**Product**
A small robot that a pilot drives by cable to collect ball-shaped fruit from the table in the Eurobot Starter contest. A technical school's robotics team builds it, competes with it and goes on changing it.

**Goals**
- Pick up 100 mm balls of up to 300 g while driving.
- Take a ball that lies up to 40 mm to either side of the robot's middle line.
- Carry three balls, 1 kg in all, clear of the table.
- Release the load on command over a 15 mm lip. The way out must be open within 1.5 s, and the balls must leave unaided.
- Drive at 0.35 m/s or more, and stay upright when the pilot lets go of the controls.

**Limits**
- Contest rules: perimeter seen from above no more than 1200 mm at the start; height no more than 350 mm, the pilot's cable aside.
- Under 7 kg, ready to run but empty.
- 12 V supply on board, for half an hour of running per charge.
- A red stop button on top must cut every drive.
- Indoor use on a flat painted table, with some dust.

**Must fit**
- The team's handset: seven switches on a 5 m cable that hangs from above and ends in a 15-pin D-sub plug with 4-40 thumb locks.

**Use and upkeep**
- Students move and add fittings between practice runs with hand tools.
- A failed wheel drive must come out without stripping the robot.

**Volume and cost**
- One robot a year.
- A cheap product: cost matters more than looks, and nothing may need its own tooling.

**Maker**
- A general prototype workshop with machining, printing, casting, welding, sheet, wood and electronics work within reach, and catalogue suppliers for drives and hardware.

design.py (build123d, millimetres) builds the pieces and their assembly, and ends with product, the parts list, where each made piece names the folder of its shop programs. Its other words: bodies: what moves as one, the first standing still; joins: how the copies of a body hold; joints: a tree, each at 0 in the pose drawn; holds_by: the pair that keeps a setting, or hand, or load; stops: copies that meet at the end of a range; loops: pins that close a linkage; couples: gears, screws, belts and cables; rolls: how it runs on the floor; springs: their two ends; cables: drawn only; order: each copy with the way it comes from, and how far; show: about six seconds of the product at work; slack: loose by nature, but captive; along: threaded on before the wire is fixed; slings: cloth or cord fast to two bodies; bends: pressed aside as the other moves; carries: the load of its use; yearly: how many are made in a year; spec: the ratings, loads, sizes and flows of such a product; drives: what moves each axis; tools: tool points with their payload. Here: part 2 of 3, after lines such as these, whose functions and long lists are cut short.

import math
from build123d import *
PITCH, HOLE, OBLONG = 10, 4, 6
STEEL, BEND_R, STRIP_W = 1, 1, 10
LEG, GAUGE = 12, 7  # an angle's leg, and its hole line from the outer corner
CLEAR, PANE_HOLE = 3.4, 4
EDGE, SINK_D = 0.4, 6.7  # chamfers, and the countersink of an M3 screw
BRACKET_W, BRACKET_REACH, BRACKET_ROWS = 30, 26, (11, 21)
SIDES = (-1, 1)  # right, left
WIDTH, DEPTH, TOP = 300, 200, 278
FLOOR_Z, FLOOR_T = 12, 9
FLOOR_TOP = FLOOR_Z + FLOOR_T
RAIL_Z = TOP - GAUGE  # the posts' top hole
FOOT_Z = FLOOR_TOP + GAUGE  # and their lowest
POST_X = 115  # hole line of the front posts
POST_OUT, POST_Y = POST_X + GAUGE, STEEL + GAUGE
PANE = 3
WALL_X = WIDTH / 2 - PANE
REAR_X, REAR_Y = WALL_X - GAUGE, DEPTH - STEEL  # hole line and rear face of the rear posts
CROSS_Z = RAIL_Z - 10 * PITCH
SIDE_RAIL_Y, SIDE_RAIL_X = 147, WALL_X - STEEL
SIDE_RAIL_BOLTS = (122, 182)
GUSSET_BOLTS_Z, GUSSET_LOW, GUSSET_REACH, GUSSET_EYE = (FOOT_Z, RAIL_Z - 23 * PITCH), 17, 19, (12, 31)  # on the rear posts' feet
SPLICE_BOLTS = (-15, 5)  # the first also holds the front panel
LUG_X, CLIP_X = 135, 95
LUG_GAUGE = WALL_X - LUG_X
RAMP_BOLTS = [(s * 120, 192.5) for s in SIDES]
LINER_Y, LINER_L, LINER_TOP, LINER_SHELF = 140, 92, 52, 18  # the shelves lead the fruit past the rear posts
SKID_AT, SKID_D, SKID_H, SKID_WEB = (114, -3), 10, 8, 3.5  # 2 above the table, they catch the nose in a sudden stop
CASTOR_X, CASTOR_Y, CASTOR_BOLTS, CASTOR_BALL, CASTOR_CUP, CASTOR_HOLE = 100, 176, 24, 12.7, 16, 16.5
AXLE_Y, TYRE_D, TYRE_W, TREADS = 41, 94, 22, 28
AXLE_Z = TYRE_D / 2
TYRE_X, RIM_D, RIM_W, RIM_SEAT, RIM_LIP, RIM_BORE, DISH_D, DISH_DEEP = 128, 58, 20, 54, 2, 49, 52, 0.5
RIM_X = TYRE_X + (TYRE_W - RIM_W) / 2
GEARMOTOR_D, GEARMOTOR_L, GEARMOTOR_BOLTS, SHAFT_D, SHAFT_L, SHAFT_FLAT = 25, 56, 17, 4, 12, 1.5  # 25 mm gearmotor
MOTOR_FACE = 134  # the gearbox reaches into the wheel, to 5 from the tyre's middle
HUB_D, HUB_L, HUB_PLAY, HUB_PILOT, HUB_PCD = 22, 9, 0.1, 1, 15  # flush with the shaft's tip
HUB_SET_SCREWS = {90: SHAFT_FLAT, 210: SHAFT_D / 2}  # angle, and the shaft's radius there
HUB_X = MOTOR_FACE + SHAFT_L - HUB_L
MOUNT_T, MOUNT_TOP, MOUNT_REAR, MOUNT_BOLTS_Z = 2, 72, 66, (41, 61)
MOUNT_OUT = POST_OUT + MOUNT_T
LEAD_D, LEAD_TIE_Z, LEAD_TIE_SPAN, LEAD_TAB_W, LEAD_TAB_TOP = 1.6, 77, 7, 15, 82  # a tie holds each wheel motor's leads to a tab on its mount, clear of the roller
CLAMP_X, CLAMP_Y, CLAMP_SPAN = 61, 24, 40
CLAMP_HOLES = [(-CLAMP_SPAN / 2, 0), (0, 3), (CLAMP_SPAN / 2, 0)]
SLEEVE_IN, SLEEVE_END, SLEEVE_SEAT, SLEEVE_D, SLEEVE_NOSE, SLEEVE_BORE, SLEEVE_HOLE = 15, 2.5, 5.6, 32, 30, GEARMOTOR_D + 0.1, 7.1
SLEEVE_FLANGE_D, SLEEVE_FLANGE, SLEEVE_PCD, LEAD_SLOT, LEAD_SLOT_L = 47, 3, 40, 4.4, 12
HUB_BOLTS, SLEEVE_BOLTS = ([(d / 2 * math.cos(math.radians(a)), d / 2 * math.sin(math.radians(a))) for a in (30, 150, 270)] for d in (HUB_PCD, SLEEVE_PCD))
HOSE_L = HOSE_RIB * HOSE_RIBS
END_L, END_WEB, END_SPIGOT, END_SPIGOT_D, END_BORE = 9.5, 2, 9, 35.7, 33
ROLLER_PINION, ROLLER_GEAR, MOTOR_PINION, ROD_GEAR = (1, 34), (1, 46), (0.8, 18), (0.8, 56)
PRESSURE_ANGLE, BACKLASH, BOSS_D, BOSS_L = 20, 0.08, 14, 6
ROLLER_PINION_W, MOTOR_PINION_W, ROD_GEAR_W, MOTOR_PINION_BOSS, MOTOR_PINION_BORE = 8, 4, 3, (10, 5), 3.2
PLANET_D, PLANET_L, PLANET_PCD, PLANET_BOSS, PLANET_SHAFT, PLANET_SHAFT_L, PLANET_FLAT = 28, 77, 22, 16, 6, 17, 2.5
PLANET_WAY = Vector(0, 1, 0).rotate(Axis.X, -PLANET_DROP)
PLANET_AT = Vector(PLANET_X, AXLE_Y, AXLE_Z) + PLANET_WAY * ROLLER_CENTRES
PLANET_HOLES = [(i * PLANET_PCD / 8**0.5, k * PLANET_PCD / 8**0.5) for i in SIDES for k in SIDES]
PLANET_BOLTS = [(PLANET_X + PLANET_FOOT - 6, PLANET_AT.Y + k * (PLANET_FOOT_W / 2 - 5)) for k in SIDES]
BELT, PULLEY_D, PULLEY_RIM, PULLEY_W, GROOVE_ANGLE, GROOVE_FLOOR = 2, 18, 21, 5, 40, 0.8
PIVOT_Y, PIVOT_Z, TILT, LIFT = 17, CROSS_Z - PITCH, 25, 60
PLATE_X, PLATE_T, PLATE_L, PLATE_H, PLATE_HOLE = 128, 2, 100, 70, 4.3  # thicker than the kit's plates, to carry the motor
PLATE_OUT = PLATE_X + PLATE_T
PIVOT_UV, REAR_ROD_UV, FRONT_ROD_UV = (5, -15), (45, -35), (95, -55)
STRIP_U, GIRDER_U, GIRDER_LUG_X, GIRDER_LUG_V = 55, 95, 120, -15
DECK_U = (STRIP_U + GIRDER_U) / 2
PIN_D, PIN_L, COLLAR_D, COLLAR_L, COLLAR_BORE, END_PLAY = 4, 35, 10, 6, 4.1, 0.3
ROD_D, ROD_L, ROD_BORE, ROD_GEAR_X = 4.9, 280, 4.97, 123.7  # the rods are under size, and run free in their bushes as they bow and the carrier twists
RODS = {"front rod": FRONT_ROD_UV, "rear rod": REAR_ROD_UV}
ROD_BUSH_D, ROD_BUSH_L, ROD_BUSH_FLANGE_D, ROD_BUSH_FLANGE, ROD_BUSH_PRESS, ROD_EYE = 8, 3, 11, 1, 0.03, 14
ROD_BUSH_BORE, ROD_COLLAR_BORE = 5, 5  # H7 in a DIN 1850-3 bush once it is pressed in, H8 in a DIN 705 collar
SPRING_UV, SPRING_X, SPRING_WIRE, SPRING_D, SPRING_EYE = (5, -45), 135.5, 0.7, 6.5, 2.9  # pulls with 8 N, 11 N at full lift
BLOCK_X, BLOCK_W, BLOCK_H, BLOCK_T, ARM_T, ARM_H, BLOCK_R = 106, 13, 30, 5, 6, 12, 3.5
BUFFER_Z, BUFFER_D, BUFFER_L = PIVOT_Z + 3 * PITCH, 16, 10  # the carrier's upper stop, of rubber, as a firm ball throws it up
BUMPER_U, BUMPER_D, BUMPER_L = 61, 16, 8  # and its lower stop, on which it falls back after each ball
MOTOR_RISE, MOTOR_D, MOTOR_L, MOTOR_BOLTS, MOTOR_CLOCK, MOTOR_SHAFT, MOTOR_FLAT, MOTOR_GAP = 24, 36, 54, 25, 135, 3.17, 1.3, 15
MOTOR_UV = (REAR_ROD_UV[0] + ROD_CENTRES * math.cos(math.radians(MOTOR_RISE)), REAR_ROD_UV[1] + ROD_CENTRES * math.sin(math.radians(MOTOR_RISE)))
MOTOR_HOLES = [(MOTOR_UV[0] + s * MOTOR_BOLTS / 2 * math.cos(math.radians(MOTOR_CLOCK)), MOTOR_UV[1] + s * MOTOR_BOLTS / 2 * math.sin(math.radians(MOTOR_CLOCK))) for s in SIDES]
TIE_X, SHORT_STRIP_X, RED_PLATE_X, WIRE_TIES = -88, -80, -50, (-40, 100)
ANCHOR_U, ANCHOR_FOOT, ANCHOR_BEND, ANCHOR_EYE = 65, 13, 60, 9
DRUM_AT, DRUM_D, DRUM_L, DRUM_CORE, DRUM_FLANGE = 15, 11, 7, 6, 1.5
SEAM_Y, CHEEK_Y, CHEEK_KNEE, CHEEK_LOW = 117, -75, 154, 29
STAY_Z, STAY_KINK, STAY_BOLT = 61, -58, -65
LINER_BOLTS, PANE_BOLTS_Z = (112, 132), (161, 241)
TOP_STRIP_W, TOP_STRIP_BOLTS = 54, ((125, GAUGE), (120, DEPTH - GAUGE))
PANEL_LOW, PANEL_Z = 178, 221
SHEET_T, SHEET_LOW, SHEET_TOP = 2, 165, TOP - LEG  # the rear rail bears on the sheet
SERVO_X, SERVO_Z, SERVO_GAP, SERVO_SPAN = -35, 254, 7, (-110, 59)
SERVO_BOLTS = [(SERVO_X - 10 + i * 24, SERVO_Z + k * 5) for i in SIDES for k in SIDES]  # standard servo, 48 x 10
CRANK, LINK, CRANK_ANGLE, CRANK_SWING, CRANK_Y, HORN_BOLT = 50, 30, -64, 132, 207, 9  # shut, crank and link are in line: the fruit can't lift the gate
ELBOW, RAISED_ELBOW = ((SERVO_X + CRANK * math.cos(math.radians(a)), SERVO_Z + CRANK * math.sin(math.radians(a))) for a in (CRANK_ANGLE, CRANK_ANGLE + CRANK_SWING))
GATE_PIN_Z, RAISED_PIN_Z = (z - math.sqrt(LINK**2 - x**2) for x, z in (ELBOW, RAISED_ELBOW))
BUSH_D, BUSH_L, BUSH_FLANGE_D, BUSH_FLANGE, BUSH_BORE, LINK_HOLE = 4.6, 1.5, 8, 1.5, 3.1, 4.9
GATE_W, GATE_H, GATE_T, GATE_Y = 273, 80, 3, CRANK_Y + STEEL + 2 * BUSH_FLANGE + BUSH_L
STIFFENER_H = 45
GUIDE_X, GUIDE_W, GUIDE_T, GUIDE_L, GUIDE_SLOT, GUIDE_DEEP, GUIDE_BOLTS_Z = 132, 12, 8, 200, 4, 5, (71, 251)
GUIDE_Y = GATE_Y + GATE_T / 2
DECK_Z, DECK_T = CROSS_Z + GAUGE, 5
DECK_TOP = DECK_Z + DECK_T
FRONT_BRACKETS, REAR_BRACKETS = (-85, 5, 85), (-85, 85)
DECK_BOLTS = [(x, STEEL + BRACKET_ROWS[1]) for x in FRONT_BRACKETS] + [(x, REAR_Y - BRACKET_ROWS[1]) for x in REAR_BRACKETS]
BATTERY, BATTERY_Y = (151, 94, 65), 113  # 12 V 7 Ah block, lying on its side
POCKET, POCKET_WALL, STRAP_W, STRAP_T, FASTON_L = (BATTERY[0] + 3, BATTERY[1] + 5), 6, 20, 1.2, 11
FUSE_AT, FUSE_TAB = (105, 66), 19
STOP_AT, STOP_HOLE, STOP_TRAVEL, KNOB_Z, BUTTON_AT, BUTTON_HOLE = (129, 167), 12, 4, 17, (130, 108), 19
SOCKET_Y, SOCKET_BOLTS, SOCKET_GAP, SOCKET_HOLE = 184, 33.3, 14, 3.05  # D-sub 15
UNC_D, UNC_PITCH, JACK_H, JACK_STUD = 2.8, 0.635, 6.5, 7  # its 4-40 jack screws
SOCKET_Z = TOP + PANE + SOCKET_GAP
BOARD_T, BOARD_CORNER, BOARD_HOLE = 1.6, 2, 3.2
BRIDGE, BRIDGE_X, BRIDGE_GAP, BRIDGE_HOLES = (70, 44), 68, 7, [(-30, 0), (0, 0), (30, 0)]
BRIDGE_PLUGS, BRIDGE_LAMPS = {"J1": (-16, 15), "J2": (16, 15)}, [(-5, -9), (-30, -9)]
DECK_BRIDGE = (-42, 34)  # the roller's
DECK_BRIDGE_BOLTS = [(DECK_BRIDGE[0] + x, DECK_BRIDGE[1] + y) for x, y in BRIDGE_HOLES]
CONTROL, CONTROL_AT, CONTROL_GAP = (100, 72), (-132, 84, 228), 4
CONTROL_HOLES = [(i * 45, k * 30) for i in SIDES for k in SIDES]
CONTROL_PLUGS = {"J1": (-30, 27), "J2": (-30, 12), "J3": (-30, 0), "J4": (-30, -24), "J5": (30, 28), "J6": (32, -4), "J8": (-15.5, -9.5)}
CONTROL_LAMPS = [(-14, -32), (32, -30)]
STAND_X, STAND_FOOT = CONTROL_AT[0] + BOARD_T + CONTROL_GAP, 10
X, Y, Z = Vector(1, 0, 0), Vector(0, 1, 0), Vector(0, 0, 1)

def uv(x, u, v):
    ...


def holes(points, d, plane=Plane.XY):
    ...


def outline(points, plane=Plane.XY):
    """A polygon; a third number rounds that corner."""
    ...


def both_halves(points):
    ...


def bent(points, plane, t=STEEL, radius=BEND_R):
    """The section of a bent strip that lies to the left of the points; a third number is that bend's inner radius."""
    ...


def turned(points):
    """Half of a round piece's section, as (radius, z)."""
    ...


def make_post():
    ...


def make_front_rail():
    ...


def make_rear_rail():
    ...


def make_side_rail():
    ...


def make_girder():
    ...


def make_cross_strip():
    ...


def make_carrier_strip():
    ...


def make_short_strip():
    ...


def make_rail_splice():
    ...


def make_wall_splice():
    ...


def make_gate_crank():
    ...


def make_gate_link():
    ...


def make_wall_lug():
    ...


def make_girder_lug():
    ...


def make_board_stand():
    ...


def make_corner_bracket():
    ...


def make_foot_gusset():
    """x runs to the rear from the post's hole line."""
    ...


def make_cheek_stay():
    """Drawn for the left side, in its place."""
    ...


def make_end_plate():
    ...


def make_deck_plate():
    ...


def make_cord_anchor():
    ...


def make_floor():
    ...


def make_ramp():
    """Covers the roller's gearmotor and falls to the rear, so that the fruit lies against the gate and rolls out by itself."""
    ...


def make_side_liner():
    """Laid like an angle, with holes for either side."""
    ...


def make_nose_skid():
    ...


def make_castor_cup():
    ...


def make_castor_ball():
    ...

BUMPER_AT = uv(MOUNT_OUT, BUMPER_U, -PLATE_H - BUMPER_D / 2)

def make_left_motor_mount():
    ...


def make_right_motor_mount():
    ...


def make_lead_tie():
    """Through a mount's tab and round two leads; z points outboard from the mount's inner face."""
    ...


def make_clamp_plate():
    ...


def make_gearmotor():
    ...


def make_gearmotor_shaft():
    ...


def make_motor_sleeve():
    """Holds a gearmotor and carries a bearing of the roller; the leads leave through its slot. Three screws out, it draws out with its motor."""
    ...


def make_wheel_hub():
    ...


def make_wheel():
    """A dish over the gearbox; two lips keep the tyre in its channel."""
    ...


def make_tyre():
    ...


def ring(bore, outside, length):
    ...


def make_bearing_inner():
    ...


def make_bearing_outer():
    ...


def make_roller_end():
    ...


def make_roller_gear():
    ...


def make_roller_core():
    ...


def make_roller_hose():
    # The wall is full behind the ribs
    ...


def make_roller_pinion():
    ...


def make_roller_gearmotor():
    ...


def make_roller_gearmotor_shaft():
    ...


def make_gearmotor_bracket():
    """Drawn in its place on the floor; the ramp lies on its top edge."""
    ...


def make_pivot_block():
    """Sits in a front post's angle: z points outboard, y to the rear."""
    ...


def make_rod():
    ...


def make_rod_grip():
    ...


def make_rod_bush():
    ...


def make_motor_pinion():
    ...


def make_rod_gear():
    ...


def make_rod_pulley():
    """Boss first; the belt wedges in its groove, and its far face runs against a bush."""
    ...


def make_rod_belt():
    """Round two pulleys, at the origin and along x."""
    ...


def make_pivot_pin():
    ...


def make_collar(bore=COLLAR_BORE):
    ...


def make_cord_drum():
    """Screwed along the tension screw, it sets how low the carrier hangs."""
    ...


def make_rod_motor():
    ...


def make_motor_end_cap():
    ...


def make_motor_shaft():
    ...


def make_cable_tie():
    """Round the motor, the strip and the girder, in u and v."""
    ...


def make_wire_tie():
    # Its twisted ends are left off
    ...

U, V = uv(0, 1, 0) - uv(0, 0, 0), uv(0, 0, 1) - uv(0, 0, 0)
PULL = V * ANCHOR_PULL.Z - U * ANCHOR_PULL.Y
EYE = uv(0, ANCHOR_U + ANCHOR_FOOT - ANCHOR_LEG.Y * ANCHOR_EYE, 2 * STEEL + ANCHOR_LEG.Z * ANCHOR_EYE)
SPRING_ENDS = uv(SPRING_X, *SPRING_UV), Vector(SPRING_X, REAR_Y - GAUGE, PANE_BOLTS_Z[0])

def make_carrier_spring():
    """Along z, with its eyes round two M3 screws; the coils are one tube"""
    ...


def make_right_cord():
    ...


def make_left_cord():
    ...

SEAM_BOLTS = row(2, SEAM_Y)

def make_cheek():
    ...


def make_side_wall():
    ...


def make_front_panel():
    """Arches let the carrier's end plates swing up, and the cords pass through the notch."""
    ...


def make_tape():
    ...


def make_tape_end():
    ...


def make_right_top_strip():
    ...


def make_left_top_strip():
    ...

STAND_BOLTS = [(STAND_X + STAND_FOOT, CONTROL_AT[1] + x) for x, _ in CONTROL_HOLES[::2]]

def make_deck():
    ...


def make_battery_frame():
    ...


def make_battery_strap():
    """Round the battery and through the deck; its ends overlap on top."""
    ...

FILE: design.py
def servo_notch(left, half, radius):
    """Open to the top edge; it reaches so far to -x of the servo's output, and half its width to +x and below."""
    return [(SERVO_X + half, SHEET_TOP), (SERVO_X + half, SERVO_Z - half, radius), (SERVO_X - left, SERVO_Z - half, radius), (SERVO_X - left, SHEET_TOP)]


def make_rear_sheet():
    bolts = [*((s * REAR_X, z) for s in SIDES for z in (CROSS_Z, GUIDE_BOLTS_Z[1])), *((x + k * PITCH, CROSS_Z) for x in REAR_BRACKETS for k in SIDES)]
    with BuildPart() as part:
        extrude(outline([(-WALL_X, SHEET_LOW), (WALL_X, SHEET_LOW), (WALL_X, SHEET_TOP), *servo_notch(30.5, 10.5, 1), (-WALL_X, SHEET_TOP)]), SHEET_T, dir=Z)
        extrude(holes(bolts, PANE_HOLE), SHEET_T, mode=Mode.SUBTRACT)
        extrude(holes(SERVO_BOLTS, CLEAR), SHEET_T, mode=Mode.SUBTRACT)
    return part.part


def make_servo_panel():
    with BuildPart() as part:
        extrude(outline([*((x, 186) for x in SERVO_SPAN), (SERVO_SPAN[1], SHEET_TOP), *servo_notch(7.5, 7.5, 6), (SERVO_SPAN[0], SHEET_TOP)]), SHEET_T, dir=Z)
        extrude(holes(SERVO_BOLTS, CLEAR), SHEET_T, mode=Mode.SUBTRACT)
    return part.part


# ---------------------------------------------------------------- gate


def make_gate():
    with BuildPart() as part:
        with BuildSketch():
            with Locations((0, GAUGE - GATE_H / 2)):
                RectangleRounded(GATE_W, GATE_H, 3)
            Circle(CLEAR / 2, mode=Mode.SUBTRACT)
        extrude(amount=GATE_T)
    return part.part


def make_gate_stiffener():
    """Along the gate's lower edge, where the fruit strikes."""
    (left, right), low = SERVO_SPAN, GAUGE - GATE_H
    with BuildPart() as part:
        extrude(outline([(left, low, 1), (right, low, 1), (right, low + STIFFENER_H, 1), (left, low + STIFFENER_H, 1)]), SHEET_T, dir=Z)
    return part.part


GUIDE_HOLES = [(z - sum(GUIDE_BOLTS_Z) / 2, GUIDE_X - REAR_X) for z in GUIDE_BOLTS_Z]


def make_gate_guide():
    """Along x, with its slot toward +z."""
    with BuildPart() as part:
        Box(GUIDE_L, GUIDE_T, GUIDE_W, align=(Align.CENTER, Align.CENTER, Align.MAX))
        Box(GUIDE_L, GUIDE_SLOT, GUIDE_DEEP, align=(Align.CENTER, Align.CENTER, Align.MAX), mode=Mode.SUBTRACT)
        extrude(holes(GUIDE_HOLES, CLEAR, Plane.XZ), GUIDE_T, both=True, mode=Mode.SUBTRACT)
    return part.part


def make_link_bush():
    bore, length = BUSH_BORE / 2, BUSH_FLANGE + BUSH_L
    with BuildPart() as part:
        revolve(turned([(bore, 0), (BUSH_FLANGE_D / 2, 0), (BUSH_FLANGE_D / 2, BUSH_FLANGE), (BUSH_D / 2, BUSH_FLANGE), (BUSH_D / 2, length), (bore, length)]))
    return part.part


SERVO_BOSS, HORN_Z = 9.5, CRANK_Y - REAR_Y + SERVO_GAP  # above the servo's flange


def make_servo():
    """The output is at the origin, and the flange's top at z = 0."""
    with BuildPart() as part:
        with BuildSketch(Plane.XY.offset(-29)):
            with Locations((10, 0)):
                RectangleRounded(40, 20, 1.5)
        extrude(amount=36.5)
        extrude(holes([(0, 0)], 13), SERVO_BOSS)
        with BuildSketch():
            with Locations((10, 0)):
                RectangleRounded(55, 18, 1.5)
        extrude(amount=-2.5)
        extrude(holes([(SERVO_X - x, z - SERVO_Z) for x, z in SERVO_BOLTS], CLEAR), -2.5, mode=Mode.SUBTRACT)
        extrude(holes([(10 + i * 17, k * 7) for i in SIDES for k in SIDES], 3.6, Plane.XY.offset(-29)), 1.5, mode=Mode.SUBTRACT)  # case screws
        extrude(holes([(0, 0)], 6.06), SERVO_BOSS, mode=Mode.SUBTRACT)
    return part.part


def make_servo_horn():
    # An aluminium horn and the servo's output shaft are one piece
    with BuildPart() as part:
        revolve(turned([(0, 0.1), (3, 0.1), (3, SERVO_BOSS + 0.3), (4.5, SERVO_BOSS + 0.3), (4.5, HORN_Z - 3), (12, HORN_Z - 3), (12, HORN_Z, 0.8), (0, HORN_Z)]))
        extrude(holes([(0, 0), (HORN_BOLT, 0)], 3, Plane.XY.offset(HORN_Z)), -5, mode=Mode.SUBTRACT)
    return part.part


# ---------------------------------------------------------------- electrics


def board(size, fixings):
    with BuildPart() as part:
        with BuildSketch():
            RectangleRounded(*size, BOARD_CORNER)
        extrude(amount=BOARD_T)
        extrude(holes(fixings, BOARD_HOLE), BOARD_T, mode=Mode.SUBTRACT)
    return part.part


def make_bridge_board():
    return board(BRIDGE, BRIDGE_HOLES)


def make_control_board():
    x, y = CONTROL_PLUGS["J1"]
    with BuildPart() as part:
        add(board(CONTROL, CONTROL_HOLES))
        extrude(holes([(x + k * 3.96 / 2, y) for k in SIDES], 1.7), BOARD_T, mode=Mode.SUBTRACT)  # JST VH pins
    return part.part


XH_H, VH_H, IDC_H = 9.8, 16.5, 14  # of header and plug together
RIBBON_W, RIBBON_T, RIBBON_Y, RIBBON_DROP = 19, 0.9, 172, 6


def plug(length, width, height):
    """A keyed plug in its header."""
    with BuildPart() as part:
        Box(length, width, height * 0.7, align=(Align.CENTER, Align.CENTER, Align.MIN))
        Box(length - 1.4, width - 1.4, height, align=(Align.CENTER, Align.CENTER, Align.MIN))
        with Locations((0, 0.7 - width / 2, 0)):
            Box(1.5, 1.4, height, align=(Align.CENTER, Align.CENTER, Align.MIN))
    return part.part


def make_xh_plug(pins):
    return plug(2.5 * pins + 2.4, 5.75, XH_H)


def make_supply_plug():
    return plug(7.9, 8.5, VH_H)


def make_ribbon_plug():
    with BuildPart() as part:
        Box(28, 9, 9, align=(Align.CENTER, Align.CENTER, Align.MIN))
        Box(25, 6, IDC_H, align=(Align.CENTER, Align.CENTER, Align.MIN))
        with Locations((0, 0, IDC_H - 2.5)):
            Box(RIBBON_W, 6, RIBBON_T, align=(Align.CENTER, Align.CENTER, Align.MIN), mode=Mode.SUBTRACT)
    return part.part


def make_lamp():
    with BuildPart() as part:
        revolve(turned([(0, 0), (1.9, 0), (1.9, 1), (1.5, 1), (1.5, 5.2, 1.4), (0, 5.2)]))
    return part.part


TERMINALS = {"plus": (62, -BATTERY[1] / 2 - 7, 50), "minus": (62, -BATTERY[1] / 2 - 7, 15)}


def make_battery():
    with BuildPart() as part:
        with BuildSketch():
            RectangleRounded(*BATTERY[:2], 2.5)
        extrude(amount=BATTERY[2])
        with Locations((0, 11 - BATTERY[1] / 2, BATTERY[2])):
            Box(BATTERY[0], 0.8, 1, mode=Mode.SUBTRACT)  # seam of the lid
        with Locations(*TERMINALS.values()):
            Box(4.8, 8, 0.8, align=(Align.CENTER, Align.MIN, Align.CENTER))  # Faston 187 tabs
    return part.part


def make_tab_receptacle():
    """In its insulating sleeve; the tab's tip is at the origin."""
    with BuildPart() as part:
        with Locations((0, -FASTON_L, 0)):
            Box(7.5, FASTON_L + 6.8, 4, align=(Align.CENTER, Align.MIN, Align.CENTER))
        Box(4.8, 7, 0.74, align=(Align.CENTER, Align.MIN, Align.CENTER), mode=Mode.SUBTRACT)  # its rolled edges pinch the 0.8 tab
    return part.part


def make_fuse_holder():
    with BuildPart() as part:
        Box(13, 26, 14, align=(Align.CENTER, Align.CENTER, Align.MIN))
        Box(4, 19, 20, align=(Align.CENTER, Align.CENTER, Align.MIN))
        with BuildSketch():
            with Locations((0, FUSE_TAB - 4)):
                SlotOverall(18, 10, rotation=90)
        extrude(amount=2)
        extrude(holes([(0, FUSE_TAB)], CLEAR), 2, mode=Mode.SUBTRACT)
    return part.part


def make_stop_switch():
    """The panel's top is at z = 0."""
    with BuildPart() as part:
        with Locations((0, 0, -PANE)):
            Box(22, 17, 25, align=(Align.CENTER, Align.CENTER, Align.MAX))
        revolve(turned([(0, -PANE), (STOP_HOLE / 2, -PANE), (STOP_HOLE / 2, 5), (5, 5), (5, 9), (2.03, 9), (2.03, -2), (0, -2)]))
        with Locations(*[(k * 7, 0, -PANE - 28) for k in SIDES]):
            Box(0.8, 4.8, 6)
    return part.part


def make_stop_plunger():
    with BuildPart() as part:
        extrude(holes([(0, 0)], 4, Plane.XY.offset(STOP_TRAVEL - 2)), KNOB_Z + 9 - STOP_TRAVEL)
    return part.part


def make_stop_knob():
    with BuildPart() as part:
        revolve(turned([(2, 0), (7.5, 0), (8, 7, 2), (15, 9.5, 2.5), (15, 15, 3), (7, 16.5, 20), (0, 16.5), (0, 7), (2, 7)]))
    return part.part


def make_main_button():
    # Button and body are one piece
    with BuildPart() as part:
        revolve(turned([(0, -22), (7, -22), (7, -14), (BUTTON_HOLE / 2, -12), (BUTTON_HOLE / 2, 0), (15, 0), (15, 3.5, 2.5), (10.5, 3.5), (10.5, 10, 1.2), (0, 10)]))
        with Locations(*[(0, k * 4, -25) for k in SIDES]):
            Box(4.8, 0.8, 6)
    return part.part


def make_socket_plate():
    with BuildPart() as part:
        extrude(outline(both_halves([(23, SOCKET_Y - 7, 1), (23, DEPTH, 1)])), PANE, dir=Z)
        extrude(holes([(s * x, y) for s in SIDES for x, y in ((PITCH, DEPTH - GAUGE), (SOCKET_BOLTS / 2, SOCKET_Y))], CLEAR), PANE, mode=Mode.SUBTRACT)
    return part.part


LOCKS = [(s * SOCKET_BOLTS / 2, 0) for s in SIDES]


def d_shell(grow=0):
    return outline(both_halves([(12.3 + grow, -3.9 - grow, 2.4), (11 + grow, 3.9 + grow, 2.4)]))


def make_socket():
    """DA-15 for ribbon cable."""
    with BuildPart() as part:
        with BuildSketch():
            RectangleRounded(40, 12.5, 1)
        extrude(amount=1)
        extrude(d_shell(), 6.8, dir=Z)
        Box(25, 9, 10, align=(Align.CENTER, Align.CENTER, Align.MAX))
        with Locations((0, 0, -RIBBON_DROP)):
            Box(RIBBON_W, 9, RIBBON_T, align=(Align.CENTER, Align.CENTER, Align.MAX), mode=Mode.SUBTRACT)
        extrude(holes(LOCKS, SOCKET_HOLE), 1, mode=Mode.SUBTRACT)
    return part.part


def make_jack_screw():
    """Its stud holds an ear of the socket on a pillar, and its head takes the plug's thumb lock."""
    with BuildPart() as part:
        with BuildSketch():
            RegularPolygon(2.4, 6, major_radius=False, rotation=30)
        extrude(amount=JACK_H)
        extrude(holes([(0, 0)], UNC_D), -JACK_STUD)
        extrude(holes([(0, 0)], UNC_D, Plane.XY.offset(JACK_H)), -5, mode=Mode.SUBTRACT)
    return part.part


def make_tether_plug():
    """DA-15 in its metal hood; its ears lie on the jack screws."""
    with BuildPart() as part:
        extrude(outline(both_halves([(13.4, 2), (13.4, 33), (8, 41)]), Plane.XZ), 7.5, both=True)
        chamfer(part.edges().filter_by(Axis.Y, reverse=True), 0.8)
        extrude(outline(both_halves([(22, 7.5, 1), (22, 17, 1)]), Plane.XZ), 4.5, both=True)
        extrude(d_shell(0.1), 7, dir=Z, mode=Mode.SUBTRACT)
        extrude(holes(LOCKS, 3.1), 17, mode=Mode.SUBTRACT)
        for side in SIDES:
            face = Plane.XZ.offset(side * 7.5)
            extrude(outline(both_halves([(7, 16), (7, 22)]), face), 0.7, both=True, mode=Mode.SUBTRACT)  # grip
            extrude(outline(both_halves([(5.5, 26), (5.5, 35, 2)]), face), 0.6, both=True)  # cable chamber
            extrude(holes([(-9, 29), (9, 29)], 4.6, face), 1.5, both=True, mode=Mode.SUBTRACT)  # hood screws
        extrude(holes([(0, 0)], 8, Plane.XY.offset(41)), 2)
        extrude(outline(both_halves([(12, 42.5, 1), (13, 46, 1)]), Plane.XZ), 5, both=True)  # cable clamp
    return part.part


def make_cable_guard():
    """The spiral wrap that stiffens the tether above its plug."""
    with BuildPart() as part:
        revolve(turned([(0, 0), (4.6, 0), (4.6, 31, 4), (0, 31)]))
        for z in (7, 15, 23):
            with Locations(Location((0, 0, z), (0, 20, 0))):
                Torus(4.9, 0.7, mode=Mode.SUBTRACT)
    return part.part


def make_lock_screw():
    with BuildPart() as part:
        revolve(turned([(0, -12.5), (UNC_D / 2, -12.5), (UNC_D / 2, 0), (2.4, 0), (2.4, 30, 1.5), (0, 30)]))
    return part.part


def make_ribbon():
    """Loops down from the socket, and is folded to run on edge behind the battery to the control board."""
    start, low = (SOCKET_Y + 4.5, SOCKET_Z - RIBBON_DROP), CONTROL_AT[2] + CONTROL_PLUGS["J6"][1] - RIBBON_W / 2
    end = (CONTROL_AT[0] + BOARD_T + IDC_H - 2.5, CONTROL_AT[1] + CONTROL_PLUGS["J6"][0] - 3)
    with BuildPart() as part:
        extrude(bent([start, (150, start[1], 35), (116, 260, 1.5), (RIBBON_Y + RIBBON_T, 277, 12), (RIBBON_Y + RIBBON_T, low)], Plane.YZ, RIBBON_T), RIBBON_W / 2, both=True)
        extrude(bent([(RIBBON_W / 2, RIBBON_Y + RIBBON_T), (end[0], RIBBON_Y + RIBBON_T, 15), end], Plane.XY.offset(low), RIBBON_T), RIBBON_W, dir=Z)
    return part.part


def make_cable_clip():
    with BuildPart() as part:
        with BuildSketch(Plane.YZ):
            with Locations((4, -10)):
                Circle(4)
            Polygon((0, -10), (1, -10), (1, 4.5), (0, 4.5), align=None)
            with Locations((4, -10)):
                Circle(3, mode=Mode.SUBTRACT)
        extrude(amount=4, both=True)
        extrude(holes([(0, 0)], CLEAR, Plane.XZ), -1, mode=Mode.SUBTRACT)
    return part.part


# ---------------------------------------------------------------- standard parts


def make_screw(length, head=5.6, high=2.4, d=3):
    """ISO 7045"""
    with BuildPart() as part:
        revolve(turned([(0, -length), (d / 2, -length), (d / 2, 0), (head / 2, 0), (head / 2, high, high / 2), (0, high)]))
        with BuildSketch(Plane.XY.offset(high)):
            Rectangle(3, 0.7)
            Rectangle(0.7, 3)
        extrude(amount=-high / 2, mode=Mode.SUBTRACT)
    return part.part


def make_countersunk_screw(length):
    """ISO 10642"""
    with BuildPart() as part:
        revolve(turned([(0, -length), (1.5, -length), (1.5, 1.5 - SINK_D / 2), (SINK_D / 2, 0), (0, 0)]))
        with BuildSketch():
            RegularPolygon(1, 6, major_radius=False)
        extrude(amount=-1.1, mode=Mode.SUBTRACT)
    return part.part


def make_nut(flats=5.5, high=2.4, d=3, insert=0):
    with BuildPart() as part:
        with BuildSketch():
            RegularPolygon(flats / 2, 6, major_radius=False)
        extrude(amount=high)
        if insert:
            extrude(holes([(0, 0)], flats - 0.4), high + insert)
        extrude(holes([(0, 0)], d), high + insert, mode=Mode.SUBTRACT)
    return part.part


def make_set_screw(length):
    with BuildPart() as part:
        revolve(turned([(0, -length), (1.1, -length), (1.5, 0.4 - length), (1.5, 0), (0, 0)]))
        with BuildSketch():
            RegularPolygon(0.75, 6, major_radius=False)
        extrude(amount=-1.5, mode=Mode.SUBTRACT)
    return part.part


def make_spacer(length, d=6):
    return ring(3.2, d, length)


# ---------------------------------------------------------------- places


def at(origin, z=Z, x=None):
    """A place whose z, and x if given, point these ways."""
    return Plane(Vector(*origin), x if x is not None else (Y if abs(z.X) > 0.9 else X), z).location


def corner(origin, level, upright):
    """The place of an angle, lug or bracket whose two legs point these ways."""
    return at(origin, -upright, upright.cross(level))


def outboard(side, x, y, z):
    """On an axis across the robot: z points outboard and y up."""
    return at((side * x, y, z), X * side, Y * side)


def on_side(x):
    return at((x, 0, 0), X, Y)


def on_end(y, x=0, z=0):
    return at((x, y, z), -Y, X)


CONTROL_PLACE = at(CONTROL_AT, X, Y)
BRIDGE_PLACES = [*(at((s * BRIDGE_X, BRIDGE_GAP, PANEL_Z), Y, -X) for s in SIDES), at((*DECK_BRIDGE, DECK_TOP + BRIDGE_GAP))]
MOTOR_PLACE = at(uv(MOTOR_GAP - PLATE_X, *MOTOR_UV), -X, U * math.cos(math.radians(MOTOR_CLOCK)) + V * math.sin(math.radians(MOTOR_CLOCK)))
MESH_WAY = (uv(0, *MOTOR_UV) - uv(0, *REAR_ROD_UV)).normalized()
MOTOR_SHAFT_PLACE = at(MOTOR_PLACE.position, -X, -MESH_WAY)
MOTOR_PINION_PLACE = MOTOR_SHAFT_PLACE * Pos(0, 0, MOTOR_GAP - 1 - MOTOR_PINION_W - MOTOR_PINION_BOSS[1])
ROD_GEAR_PLACE = at(uv(BOSS_L - ROD_GEAR_X, *REAR_ROD_UV), -X, MESH_WAY) * Rot(0, 0, 180 / ROD_GEAR[1])
PLANET_SHAFT_PLACE = at(PLANET_AT, -X, -PLANET_WAY)
ROLLER_PINION_PLACE = PLANET_SHAFT_PLACE * Pos(0, 0, MOUNT_T + 0.5)
ROD_COLLAR_X = PLATE_OUT + ROD_BUSH_FLANGE + END_PLAY
ROD_COLLAR_PLACES = [at(uv(-ROD_COLLAR_X, *spot), -X, -U) for spot in RODS.values()]
PULLEY_PLACES = [at(uv(ROD_COLLAR_X + PULLEY_W + BOSS_L, *spot), -X, -U) for spot in RODS.values()]
CRANK_WAY = Vector(ELBOW[0] - SERVO_X, 0, ELBOW[1] - SERVO_Z).normalized()
LINK_WAY = Vector(-ELBOW[0], 0, GATE_PIN_Z - ELBOW[1]).normalized()
LINK_Y = CRANK_Y + BUSH_FLANGE + (BUSH_L + STEEL) / 2


def on_board(place, spot, height=0):
    return place * Pos(*spot, BOARD_T + height)


def under_board(place, spot):
    return place * Pos(*spot, 0) * Rot(180, 0, 0)


# ---------------------------------------------------------------- screws, nuts and spacers

FITTINGS = []  # (copy, piece, step of assembly, place, the way it comes from, body)


def fit(piece, step, point, way, body="frame", x=None):
    copy = f"{piece}-{sum(f[1] == piece for f in FITTINGS) + 1}"
    FITTINGS.append((copy, piece, step, at(point, way, x), way, body))


def bolt(step, head, way, length, grip=None, body="frame", nut="Nut", x=None, locked=False):
    """A screw from its head along way, with a nut behind the grip. Thread lock goes only where it touches no acrylic or ABS."""
    fit(f"{'Locked screw' if locked else 'Screw'} M3x{length}", step, head, -way, body, x)
    if grip:
        fit(nut, step, Vector(*head) + way * grip, way, body, x)


def lock_on(step, place, length, tip, z, body):
    """A set screw along a place's y, with its tip so far from the axis."""
    fit(f"Set screw M3x{length}", step, (place * Pos(0, tip + length, z)).position, place.y_axis.direction, body)


def places(piece):
    return [f[3] for f in FITTINGS if f[1] == piece]


def fittings_of(body):
    return [f[0] for f in FITTINGS if f[5] == body]

for s, hand in zip(SIDES, ("right", "left")):
    out = X * s
    for y in SIDE_RAIL_BOLTS:
        bolt("side rails", (s * (SIDE_RAIL_X - GAUGE), y, FLOOR_Z), Z, 16, FLOOR_T + STEEL, x=Y)
    for k in SIDES:
        bolt("castors", (s * CASTOR_X + k * CASTOR_BOLTS / 2, CASTOR_Y, FLOOR_TOP), -Z, 16, FLOOR_T + 2, x=Y)
        fit("Countersunk screw M3x6", f"{hand} motor", (s * (MOTOR_FACE + SLEEVE_END), AXLE_Y + k * GEARMOTOR_BOLTS / 2, AXLE_Z), out)
    for turn, tip in HUB_SET_SCREWS.items():
        lock_on(f"{hand} hub", outboard(s, HUB_X, AXLE_Y, AXLE_Z) * Rot(0, 0, turn - 90), 6, tip, HUB_L / 2, f"{hand} wheel")
    for y, z in SLEEVE_BOLTS:
        bolt("sleeves", (s * (MOUNT_OUT + SLEEVE_FLANGE), AXLE_Y + y, AXLE_Z + z), -out, 6, locked=True)
    for y, z in HUB_BOLTS:
        fit("Countersunk screw M3x8", "wheels", (s * (RIM_X + RIM_W - DISH_DEEP), AXLE_Y + y, AXLE_Z + z), out, f"{hand} wheel")
    bolt("ramp", (*RAMP_BOLTS[s > 0], FLOOR_Z), Z, 16, STEEL + FLOOR_T)
    for x, y in CLAMP_HOLES:
        z, way = (FLOOR_Z - MOUNT_T, Z) if x else (FLOOR_TOP + STEEL, -Z)  # the middle one, nearest the hose, has its head on top
        bolt("motor mounts", (s * (CLAMP_X + x), CLAMP_Y + y, z), way, 16, MOUNT_T + FLOOR_T + STEEL, locked=True)
    fit("Nose skid", "skids", (s * SKID_AT[0], SKID_AT[1], FLOOR_Z - MOUNT_T), -Z)
    bolt("skids", (s * SKID_AT[0], SKID_AT[1], FLOOR_Z - MOUNT_T - SKID_WEB), Z, 20, SKID_WEB + MOUNT_T + FLOOR_T, locked=True)
    fit("Bumper", "bumpers", (s * MOUNT_OUT, BUMPER_AT.Y, BUMPER_AT.Z), out)
    bolt("bumpers", (s * (MOUNT_OUT + BUMPER_L), BUMPER_AT.Y, BUMPER_AT.Z), -out, 16, BUMPER_L + MOUNT_T, nut="Lock nut", x=Z)
    bolt(f"{hand} stay", (s * POST_X, 2 * STEEL, STAY_Z), -Y, 6, 2 * STEEL, x=Z)
    bolt(f"{hand} block", (s * POST_X, STEEL, PIVOT_Z - PITCH), Y, 6)
    fit("Buffer", f"{hand} buffer", (s * POST_OUT, POST_Y, BUFFER_Z), out)
    bolt(f"{hand} buffer", (s * (POST_OUT + BUFFER_L), POST_Y, BUFFER_Z), -out, 16, BUFFER_L + STEEL, x=Z)
    for z in MOUNT_BOLTS_Z:
        bolt("front posts", (s * MOUNT_OUT, POST_Y, z), -out, 6, MOUNT_T + STEEL, x=Z)
    bolt("cross strip", (s * POST_X, 0, CROSS_Z), Y, 6)
    fit("Set screw M3x4", "pivot pins", (s * (BLOCK_X + ARM_T / 2), PIVOT_Y + PIN_D / 2 + 4, PIVOT_Z), Y)
    fit("Set screw M3x3", "pivot collars", (s * (PLATE_OUT + END_PLAY + COLLAR_L / 2), PIVOT_Y, PIVOT_Z + COLLAR_D / 2), Z)
    for z, plies in zip(GUSSET_BOLTS_Z, (3, 2)):
        bolt("rear posts", (s * (WALL_X + STEEL), REAR_Y - GAUGE, z), -out, 6, plies * STEEL)
    bolt("rear sheet", (s * REAR_X, REAR_Y + SHEET_T, CROSS_Z), -Y, 6, SHEET_T + STEEL)
    bolt("rear rail", (s * REAR_X, DEPTH, RAIL_Z), -Y, 6, 2 * STEEL)
    for z, gap in zip(GUIDE_BOLTS_Z, (11, 9)):
        fit(f"Spacer {gap}", "guide spacers", (s * REAR_X, GUIDE_Y - GUIDE_T / 2 - gap, z), Y)
        bolt("guides", (s * REAR_X, GUIDE_Y + GUIDE_T / 2, z), -Y, 25, GUIDE_Y + GUIDE_T / 2 - REAR_Y + STEEL, x=Z)
    bolt("front rails", (s * POST_X, 0, RAIL_Z), Y, 6, 2 * STEEL)
    bolt("wall lugs", (s * LUG_X, 0, RAIL_Z), Y, 6, 2 * STEEL)
    fit("Spacer 1", "panel spacers", (s * POST_X, STEEL, PANEL_Z), -Y)
    bolt("front panel", (s * POST_X, -PANE, PANEL_Z), Y, 8, PANE + 2 * STEEL, x=Z)
    for x, _ in BRIDGE_HOLES:
        fit("Spacer 7", "bridge spacers", (s * BRIDGE_X + x, 0, PANEL_Z), Y)
        bolt("bridge boards", (s * BRIDGE_X + x, -PANE, PANEL_Z), Y, 16, PANE + BRIDGE_GAP + BOARD_T)
    for y, step in zip(LINER_BOLTS, ("cheek feet", "wall feet")):
        bolt(step, (s * WIDTH / 2, y, FOOT_Z), -out, 8, PANE + 2 * STEEL)
    for y, z in [*((y, RAIL_Z) for y in (STEEL + LUG_GAUGE, *SEAM_BOLTS)), *((REAR_Y - GAUGE, z) for z in PANE_BOLTS_Z), (STAY_BOLT, STAY_Z)]:
        step = "wall tops" if z == RAIL_Z else "stays" if y < 0 else "walls, upper" if z > DECK_Z else "walls, lower"
        bolt(step, (s * WIDTH / 2, y, z), -out, 20 if (s, step) == (1, "walls, lower") else 8, PANE + STEEL)  # the long one holds the spring
    for x, y in TOP_STRIP_BOLTS:
        bolt("strips, front" if y < DEPTH / 2 else "strips, rear", (s * x, y, TOP + PANE), -Z, 8, PANE + STEEL, x=Y)
    bolt("socket plate", (s * PITCH, DEPTH - GAUGE, TOP + PANE), -Z, 8, PANE + STEEL)
    fit("Socket pillar", "socket pillars", (s * SOCKET_BOLTS / 2, SOCKET_Y, TOP + PANE), Z)
    fit("Socket screw", "socket pillars", (s * SOCKET_BOLTS / 2, SOCKET_Y, TOP), -Z)
    fit("Jack screw", "socket", (s * SOCKET_BOLTS / 2, SOCKET_Y, SOCKET_Z + 1), Z)
    for k in SIDES:
        bolt(f"{hand} plate", uv(s * (PLATE_OUT + STEEL), STRIP_U + k * PITCH, -5), -out, 6, PLATE_T + STEEL, "carrier", x=U, locked=True)
    bolt("end plates", uv(s * PLATE_OUT, GIRDER_U, GIRDER_LUG_V), -out, 6, PLATE_T + STEEL, "carrier", x=V, locked=True)
    for reach in BRACKET_ROWS:
        bolt("end plates", uv(s * (PLATE_OUT + STEEL - reach), STRIP_U, 0), V, 6, 2 * STEEL, "carrier", x=U, locked=True)
    bolt("girder lugs", uv(s * GIRDER_LUG_X, GIRDER_U, -STEEL), V, 6, 2 * STEEL, "carrier", locked=True)
for body, collar_place, pulley_place in zip(RODS, ROD_COLLAR_PLACES, PULLEY_PLACES):
    lock_on("rod ends", collar_place, 3, ROD_D / 2, COLLAR_L / 2, body)
    lock_on("rod ends", pulley_place, 4, ROD_D / 2, BOSS_L / 2, body)
for x, y in PLANET_BOLTS:
    bolt("gearmotor bracket", (x, y, FLOOR_Z), Z, 16, FLOOR_T + MOUNT_T, locked=True)
for y, z in PLANET_HOLES:
    bolt("roller gearmotor", PLANET_AT + (-MOUNT_T, y, z), X, 6, locked=True)
for x, y in DECK_BRIDGE_BOLTS:
    fit("Spacer 7", "deck bridge spacers", (x, y, DECK_TOP), Z)
    bolt("deck bridge", (x, y, DECK_TOP + BRIDGE_GAP + BOARD_T), -Z, 16, BOARD_T + BRIDGE_GAP + DECK_T)
fit("Nut", "spring pin nut", uv(PLATE_OUT, *SPRING_UV), X, "carrier")
bolt("spring pin", SPRING_ENDS[0] + X * 1.5, -X, 12, SPRING_X + 1.5 - PLATE_X, "carrier")
fit("Lock nut", "spring nut", SPRING_ENDS[1] - X, -X)
for x in FRONT_BRACKETS:
    for k in SIDES:
        bolt("front brackets", (x + k * PITCH, 0, CROSS_Z), Y, 6, 2 * STEEL)
for x in REAR_BRACKETS:
    for k in SIDES:
        bolt("rear brackets", (x + k * PITCH, REAR_Y + SHEET_T, CROSS_Z), -Y, 6, SHEET_T + STEEL)
for x, y in DECK_BOLTS:
    bolt("deck", (x, y, DECK_TOP), -Z, 10, DECK_T + STEEL)
for x, y in STAND_BOLTS:
    bolt("board stands", (x, y, DECK_TOP + STEEL), -Z, 10, DECK_T + STEEL)
bolt("fuse", (FUSE_AT[0], FUSE_AT[1] + FUSE_TAB, DECK_TOP + 2), -Z, 10, DECK_T + 2)
for x, y in CONTROL_HOLES:
    fit("Spacer 4", "control spacers", (STAND_X, CONTROL_AT[1] + x, CONTROL_AT[2] + y), -X)
    bolt("control board", (CONTROL_AT[0], CONTROL_AT[1] + x, CONTROL_AT[2] + y), X, 10, BOARD_T + CONTROL_GAP + STEEL)
for x, z in SERVO_BOLTS:
    fit("Spacer 7", "servo spacers", (x, REAR_Y, z), -Y)
    bolt("servo", (x, REAR_Y + 2 * SHEET_T, z), -Y, 20, 2 * SHEET_T + SERVO_GAP + 2.5)
bolt("rail splice", (SPLICE_BOLTS[1], 0, RAIL_Z), Y, 6, 2 * STEEL)
bolt("front panel", (SPLICE_BOLTS[0], -PANE, RAIL_Z), Y, 8, PANE + 2 * STEEL)
bolt("cable clip", (CLIP_X, 0, RAIL_Z), Y, 6, 2 * STEEL)
for x, u in [(RED_PLATE_X, STRIP_U), *((x, u) for x in (SHORT_STRIP_X, -2 * PITCH, 2 * PITCH) for u in (STRIP_U, GIRDER_U))]:
    bolt("deck plates", uv(x, u, 2 * STEEL * (u == STRIP_U)), -V if u == STRIP_U else V, 6, 2 * STEEL, "carrier", locked=True)
bolt("anchor", uv(0, ANCHOR_U, STEEL), V, 6, STEEL + PLATE_T, "carrier", locked=True)
bolt("tension screw", EYE, PULL, 25, PLATE_T, "carrier")
fit("Nut", "drum nut", EYE + PULL * (DRUM_AT + DRUM_L), PULL, "carrier")
for u, v in MOTOR_HOLES:
    fit("Motor pillar", "motor pillars", uv(-PLATE_X, u, v), X, "carrier")
    bolt("rod motor", uv(-PLATE_OUT, u, v), X, 20, body="carrier", locked=True)
lock_on("motor pinion", MOTOR_PINION_PLACE, 3, MOTOR_FLAT, MOTOR_PINION_BOSS[1] / 2, "motor shaft")
lock_on("rod gear", ROD_GEAR_PLACE, 4, ROD_D / 2, BOSS_L / 2, "rear rod")
lock_on("roller pinion", ROLLER_PINION_PLACE, 4, PLANET_FLAT, BOSS_L / 2, "roller pinion")
for reach in (0, HORN_BOLT):
    bolt("crank", Vector(SERVO_X, CRANK_Y + STEEL, SERVO_Z) + CRANK_WAY * reach, -Y, 4, body="gate crank", locked=True)
bolt("elbow", (ELBOW[0], CRANK_Y, ELBOW[1]), Y, 10, STEEL + BUSH_FLANGE + BUSH_L, "gate crank", "Lock nut")
bolt("gate pin", (0, GATE_Y - BUSH_FLANGE - BUSH_L, GATE_PIN_Z), Y, 12, GATE_T + BUSH_FLANGE + BUSH_L, "gate", "Lock nut")

if __name__ == "__main__":
    post, front_rail, side_rail, bracket, stay = make_post(), make_front_rail(), make_side_rail(), make_corner_bracket(), make_cheek_stay()
    wall_lug, wall_splice, liner, cheek, side_wall = make_wall_lug(), make_wall_splice(), make_side_liner(), make_cheek(), make_side_wall()
    castor_cup, castor_ball, clamp_plate, sleeve, gusset = make_castor_cup(), make_castor_ball(), make_clamp_plate(), make_motor_sleeve(), make_foot_gusset()
    gearmotor, gearmotor_shaft, wheel, hub, tyre = make_gearmotor(), make_gearmotor_shaft(), make_wheel(), make_wheel_hub(), make_tyre()
    inner, outer, block, pin, skid = make_bearing_inner(), make_bearing_outer(), make_pivot_block(), make_pivot_pin(), make_nose_skid()
    spindle, grip, pulley, rod_collar, receptacle = make_rod(), make_rod_grip(), make_rod_pulley(), make_collar(ROD_COLLAR_BORE), make_tab_receptacle()
    end_plate, deck_plate, girder_lug, rod_bush, collar = make_end_plate(), make_deck_plate(), make_girder_lug(), make_rod_bush(), make_collar()
    wire_tie, lead_tie, guide, bush, stand, bridge = make_wire_tie(), make_lead_tie(), make_gate_guide(), make_link_bush(), make_board_stand(), make_bridge_board()
    lamp, lock_screw, motor_plug, bridge_plug = make_lamp(), make_lock_screw(), make_xh_plug(2), make_xh_plug(4)
    screw = {length: make_screw(length) for length in (4, 6, 8, 10, 12, 16, 20, 25)}
    set_screw = {length: make_set_screw(length) for length in (3, 4, 6)}
    countersunk = {length: make_countersunk_screw(length) for length in (6, 8)}
    spacer = {length: make_spacer(length) for length in (1, 4, 7, 9, 11)}
    nut, lock_nut = make_nut(), make_nut(insert=1.6)
    buffer, bumper, motor_pillar = make_spacer(BUFFER_L, BUFFER_D), make_spacer(BUMPER_L, BUMPER_D), make_spacer(MOTOR_GAP, 5)
    socket_pillar, socket_screw, jack_screw = ring(UNC_D, 7, SOCKET_GAP), make_screw(8, d=UNC_D), make_jack_screw()
    assembly = Compound(children=[
        Pos(0, 0, FLOOR_Z) * make_floor(),  # Floor-1
        Pos(0, 0, FLOOR_TOP) * make_ramp(),  # Ramp-1
        *[Pos(s * CASTOR_X, CASTOR_Y, 0) * castor_cup for s in SIDES],  # Castor cup
        *[Pos(s * CASTOR_X, CASTOR_Y, CASTOR_BALL / 2) * castor_ball for s in SIDES],  # Castor ball
        *[corner((s * SIDE_RAIL_X, SIDE_RAIL_Y, FLOOR_TOP), X * -s, Z) * side_rail for s in SIDES],  # Side rail
        *[at(p, way, Z) * post for p, way in (((-POST_OUT, STEEL, 0), -X), ((POST_OUT, STEEL, 0), -Y), ((-WALL_X, REAR_Y, 0), Y), ((WALL_X, REAR_Y, 0), X))],  # Post
        *[Pos(0, REAR_Y - GAUGE, 0) * on_side(x) * gusset for x in (-WALL_X - STEEL, WALL_X)],  # Foot gusset
        *[Pos(s * WIDTH / 4, 0, TOP) * front_rail for s in SIDES],  # Front rail
        on_end(2 * STEEL, 0, RAIL_Z) * make_rail_splice(),  # Rail splice-1
        corner((0, DEPTH, TOP), -Y, -Z) * make_rear_rail(),  # Rear rail-1
        on_end(STEEL, 0, CROSS_Z) * make_cross_strip(),  # Cross strip-1
        *[corner((x, STEEL, DECK_Z), Y, -Z) * bracket for x in FRONT_BRACKETS],  # Corner bracket
        *[corner((x, REAR_Y, DECK_Z), -Y, -Z) * bracket for x in REAR_BRACKETS],  # Corner bracket
        *[corner(uv(s * (PLATE_OUT + STEEL), STRIP_U, 2 * STEEL), X * -s, -V) * bracket for s in SIDES],  # Corner bracket
        *[at((0, 0, STAY_Z), Z * s, X * s) * stay for s in SIDES],  # Cheek stay
        *[corner((s * WALL_X, STEEL, RAIL_Z), X * -s, Y) * wall_lug for s in SIDES],  # Wall lug
        *[outboard(s, WALL_X - STEEL, SEAM_Y, RAIL_Z) * wall_splice for s in SIDES],  # Wall splice
        *[corner((s * WALL_X, LINER_Y, LINER_TOP), X * -s, -Z) * liner for s in SIDES],  # Side liner
        *[on_side(x) * cheek for x in (-WIDTH / 2, WALL_X)],  # Cheek
        *[on_side(x) * side_wall for x in (-WIDTH / 2, WALL_X)],  # Side wall
        on_end(0) * make_front_panel(),  # Front panel-1
        on_end(-PANE, 103, PANEL_LOW + 7) * make_tape(),  # Tape-1
        on_end(-PANE, 134, PANEL_LOW + 7) * make_tape_end(),  # Tape end-1
        Pos(0, 0, TOP) * make_right_top_strip(),  # Right top strip-1
        Pos(0, 0, TOP) * make_left_top_strip(),  # Left top strip-1
        Pos(0, 0, DECK_Z) * make_deck(),  # Deck-1
        on_end(REAR_Y + SHEET_T) * make_rear_sheet(),  # Rear sheet-1
        on_end(REAR_Y + 2 * SHEET_T) * make_servo_panel(),  # Servo panel-1
        Location() * make_right_motor_mount(),  # Right motor mount-1
        Location() * make_left_motor_mount(),  # Left motor mount-1
        *[outboard(s, POST_OUT, AXLE_Y, LEAD_TIE_Z) * lead_tie for s in SIDES],  # Lead tie
        *[Pos(s * CLAMP_X, CLAMP_Y, FLOOR_TOP) * clamp_plate for s in SIDES],  # Clamp plate
        *[outboard(s, MOUNT_OUT, AXLE_Y, AXLE_Z) * sleeve for s in SIDES],  # Motor sleeve
        *[outboard(s, MOTOR_FACE, AXLE_Y, AXLE_Z) * gearmotor for s in SIDES],  # Wheel gearmotor
        *[outboard(s, MOTOR_FACE, AXLE_Y, AXLE_Z) * gearmotor_shaft for s in SIDES],  # Gearmotor shaft
        *[outboard(s, HUB_X, AXLE_Y, AXLE_Z) * hub for s in SIDES],  # Wheel hub
        *[outboard(s, RIM_X, AXLE_Y, AXLE_Z) * wheel for s in SIDES],  # Wheel
        *[outboard(s, TYRE_X, AXLE_Y, AXLE_Z) * tyre for s in SIDES],  # Tyre
        *[outboard(s, HOSE_L / 2 + END_WEB, AXLE_Y, AXLE_Z) * inner for s in SIDES],  # Bearing inner ring
        *[outboard(s, HOSE_L / 2 + END_WEB, AXLE_Y, AXLE_Z) * outer for s in SIDES],  # Bearing outer ring
        at((-HOSE_L / 2, AXLE_Y, AXLE_Z), -X, PLANET_WAY.rotate(Axis.X, 180 / ROLLER_GEAR[1])) * make_roller_gear(),  # Roller gear-1
        outboard(1, HOSE_L / 2, AXLE_Y, AXLE_Z) * make_roller_end(),  # Roller end-1
        outboard(1, -HOSE_L / 2, AXLE_Y, AXLE_Z) * make_roller_core(),  # Roller core-1
        outboard(1, -HOSE_L / 2, AXLE_Y, AXLE_Z) * make_roller_hose(),  # Roller hose-1
        Location() * make_gearmotor_bracket(),  # Gearmotor bracket-1
        at(PLANET_AT, -X) * make_roller_gearmotor(),  # Roller gearmotor-1
        PLANET_SHAFT_PLACE * make_roller_gearmotor_shaft(),  # Roller gearmotor shaft-1
        ROLLER_PINION_PLACE * make_roller_pinion(),  # Roller pinion-1
        *[at((s * BLOCK_X, 2 * STEEL, PIVOT_Z), X * s, Z * -s) * block for s in SIDES],  # Pivot block
        *[outboard(s, BLOCK_X, PIVOT_Y, PIVOT_Z) * pin for s in SIDES],  # Pivot pin
        *[outboard(s, PLATE_OUT + END_PLAY, PIVOT_Y, PIVOT_Z) * collar for s in SIDES],  # Collar
        *[at(uv(x, 0, 0), -X, U) * end_plate for x in (-PLATE_X, PLATE_OUT)],  # End plate
        *[at(uv(s * (PLATE_OUT + ROD_BUSH_FLANGE), *spot), X * -s) * rod_bush for spot in RODS.values() for s in SIDES],  # Rod bush
        at(uv(-ROD_COLLAR_X - COLLAR_L, *FRONT_ROD_UV), X) * spindle,  # Front rod-1
        at(uv(-ROD_COLLAR_X - COLLAR_L, *REAR_ROD_UV), X) * spindle,  # Rear rod-1
        *[at(uv(-HOSE_L / 2, *spot), X) * grip for spot in RODS.values()],  # Rod grip
        *[place * rod_collar for place in ROD_COLLAR_PLACES],  # Rod collar
        *[place * pulley for place in PULLEY_PLACES],  # Rod pulley
        at(uv(ROD_COLLAR_X + PULLEY_W / 2, *FRONT_ROD_UV), X, uv(0, *REAR_ROD_UV) - uv(0, *FRONT_ROD_UV)) * make_rod_belt(),  # Rod belt-1
        ROD_GEAR_PLACE * make_rod_gear(),  # Rod gear-1
        at(SPRING_ENDS[0], SPRING_ENDS[1] - SPRING_ENDS[0], X) * make_carrier_spring(),  # Carrier spring-1
        corner(uv(0, GIRDER_U + GAUGE, STEEL), -U, -V) * make_girder(),  # Girder-1
        *[corner(uv(s * PLATE_X, GIRDER_U, 0), X * -s, -V) * girder_lug for s in SIDES],  # Girder lug
        at(uv(0, STRIP_U, 0), V) * make_carrier_strip(),  # Carrier strip-1
        at(uv(SHORT_STRIP_X, DECK_U, STEEL), V, U) * make_short_strip(),  # Short strip-1
        at(uv(RED_PLATE_X, DECK_U, STEEL), V) * deck_plate,  # Red plate-1
        at(uv(0, DECK_U, STEEL), V) * deck_plate,  # Blue plate-1
        at(uv(0, ANCHOR_U, 2 * STEEL), V) * make_cord_anchor(),  # Cord anchor-1
        at(EYE + PULL * DRUM_AT, PULL) * make_cord_drum(),  # Cord drum-1
        Location() * make_right_cord(),  # Right cord-1
        Location() * make_left_cord(),  # Left cord-1
        MOTOR_PLACE * make_rod_motor(),  # Rod motor-1
        MOTOR_PLACE * Pos(0, 0, -MOTOR_L) * make_motor_end_cap(),  # Motor end cap-1
        MOTOR_SHAFT_PLACE * make_motor_shaft(),  # Motor shaft-1
        MOTOR_PINION_PLACE * make_motor_pinion(),  # Motor pinion-1
        at(uv(TIE_X, 0, 0), -X, U) * make_cable_tie(),  # Cable tie-1
        *[at(uv(x, GIRDER_U + 3.25, -2.75), X) * wire_tie for x in WIRE_TIES],  # Wire tie
        at((SERVO_X, REAR_Y - SERVO_GAP, SERVO_Z), Y, -X) * make_servo(),  # Gate servo-1
        at((SERVO_X, REAR_Y - SERVO_GAP, SERVO_Z), Y, CRANK_WAY) * make_servo_horn(),  # Servo horn-1
        at(Vector(SERVO_X, CRANK_Y, SERVO_Z) + CRANK_WAY * (CRANK / 2), Y, CRANK_WAY) * make_gate_crank(),  # Gate crank-1
        at(Vector(ELBOW[0], LINK_Y, ELBOW[1]) + LINK_WAY * (LINK / 2), Y, LINK_WAY) * make_gate_link(),  # Gate link-1
        at((ELBOW[0], CRANK_Y + STEEL, ELBOW[1]), Y) * bush,  # Link bush-1
        at((0, GATE_Y, GATE_PIN_Z), -Y) * bush,  # Link bush-2
        on_end(GATE_Y + GATE_T, 0, GATE_PIN_Z) * make_gate(),  # Gate-1
        on_end(GATE_Y + GATE_T + SHEET_T, 0, GATE_PIN_Z) * make_gate_stiffener(),  # Gate stiffener-1
        *[at((s * GUIDE_X, GUIDE_Y, sum(GUIDE_BOLTS_Z) / 2), X * -s, Z) * guide for s in SIDES],  # Gate guide
        Pos(0, BATTERY_Y, DECK_TOP) * make_battery_frame(),  # Battery frame-1
        Pos(0, BATTERY_Y, DECK_TOP) * make_battery(),  # Battery-1
        Pos(0, BATTERY_Y, DECK_TOP) * make_battery_strap(),  # Battery strap-1
        *[Pos(x, BATTERY_Y + y, DECK_TOP + z) * receptacle for x, y, z in TERMINALS.values()],  # Tab receptacle
        Pos(*FUSE_AT, DECK_TOP) * make_fuse_holder(),  # Fuse holder-1
        *[corner((STAND_X, y, DECK_TOP), X, Z) * stand for _, y in STAND_BOLTS],  # Board stand
        CONTROL_PLACE * make_control_board(),  # Control board-1
        *[place * bridge for place in BRIDGE_PLACES],  # Bridge board
        *[on_board(place, BRIDGE_PLUGS["J1"]) * bridge_plug for place in BRIDGE_PLACES],  # Bridge plug
        *[on_board(CONTROL_PLACE, CONTROL_PLUGS[j]) * bridge_plug for j in ("J2", "J3", "J8")],  # Bridge plug
        *[on_board(place, BRIDGE_PLUGS["J2"]) * motor_plug for place in BRIDGE_PLACES],  # Motor plug
        on_board(CONTROL_PLACE, CONTROL_PLUGS["J4"]) * motor_plug,  # Motor plug-4
        on_board(CONTROL_PLACE, CONTROL_PLUGS["J1"]) * make_supply_plug(),  # Supply plug-1
        on_board(CONTROL_PLACE, CONTROL_PLUGS["J5"]) * make_xh_plug(3),  # Servo plug-1
        on_board(CONTROL_PLACE, CONTROL_PLUGS["J6"]) * Rot(0, 0, -90) * make_ribbon_plug(),  # Ribbon plug-1
        *[under_board(place, spot) * lamp for place in BRIDGE_PLACES for spot in BRIDGE_LAMPS],  # Lamp
        *[under_board(CONTROL_PLACE, spot) * lamp for spot in CONTROL_LAMPS],  # Lamp
        Pos(*STOP_AT, TOP + PANE) * make_stop_switch(),  # Stop button-1
        Pos(*STOP_AT, TOP + PANE) * make_nut(16, 4, STOP_HOLE),  # Stop button nut-1
        Pos(*STOP_AT, TOP + PANE) * make_stop_plunger(),  # Stop plunger-1
        Pos(*STOP_AT, TOP + PANE + KNOB_Z) * make_stop_knob(),  # Stop knob-1
        Pos(*BUTTON_AT, TOP + PANE) * make_main_button(),  # Main switch-1
        Pos(*BUTTON_AT, TOP - 4) * make_nut(23, 4, BUTTON_HOLE),  # Main switch nut-1
        Pos(0, 0, TOP) * make_socket_plate(),  # Socket plate-1
        Pos(0, SOCKET_Y, SOCKET_Z) * make_socket(),  # Tether socket-1
        Pos(0, SOCKET_Y, SOCKET_Z) * make_tether_plug(),  # Tether plug-1

        Pos(0, SOCKET_Y, SOCKET_Z + 46) * make_cable_guard(),  # Cable guard-1
        *[Pos(x, SOCKET_Y, SOCKET_Z + 17) * lock_screw for x, _ in LOCKS],  # Lock screw
        Location() * make_ribbon(),  # Ribbon cable-1
        Pos(CLIP_X, STEEL, RAIL_Z) * make_cable_clip(),  # Cable clip-1
        *[place * screw[4] for place in places("Locked screw M3x4")],  # Locked screw M3x4
        *[place * screw[6] for place in places("Locked screw M3x6")],  # Locked screw M3x6
        *[place * screw[16] for place in places("Locked screw M3x16")],  # Locked screw M3x16
        *[place * screw[20] for place in places("Locked screw M3x20")],  # Locked screw M3x20
        *[place * screw[6] for place in places("Screw M3x6")],  # Screw M3x6
        *[place * screw[8] for place in places("Screw M3x8")],  # Screw M3x8
        *[place * screw[10] for place in places("Screw M3x10")],  # Screw M3x10
        *[place * screw[12] for place in places("Screw M3x12")],  # Screw M3x12
        *[place * screw[16] for place in places("Screw M3x16")],  # Screw M3x16
        *[place * screw[20] for place in places("Screw M3x20")],  # Screw M3x20
        *[place * screw[25] for place in places("Screw M3x25")],  # Screw M3x25
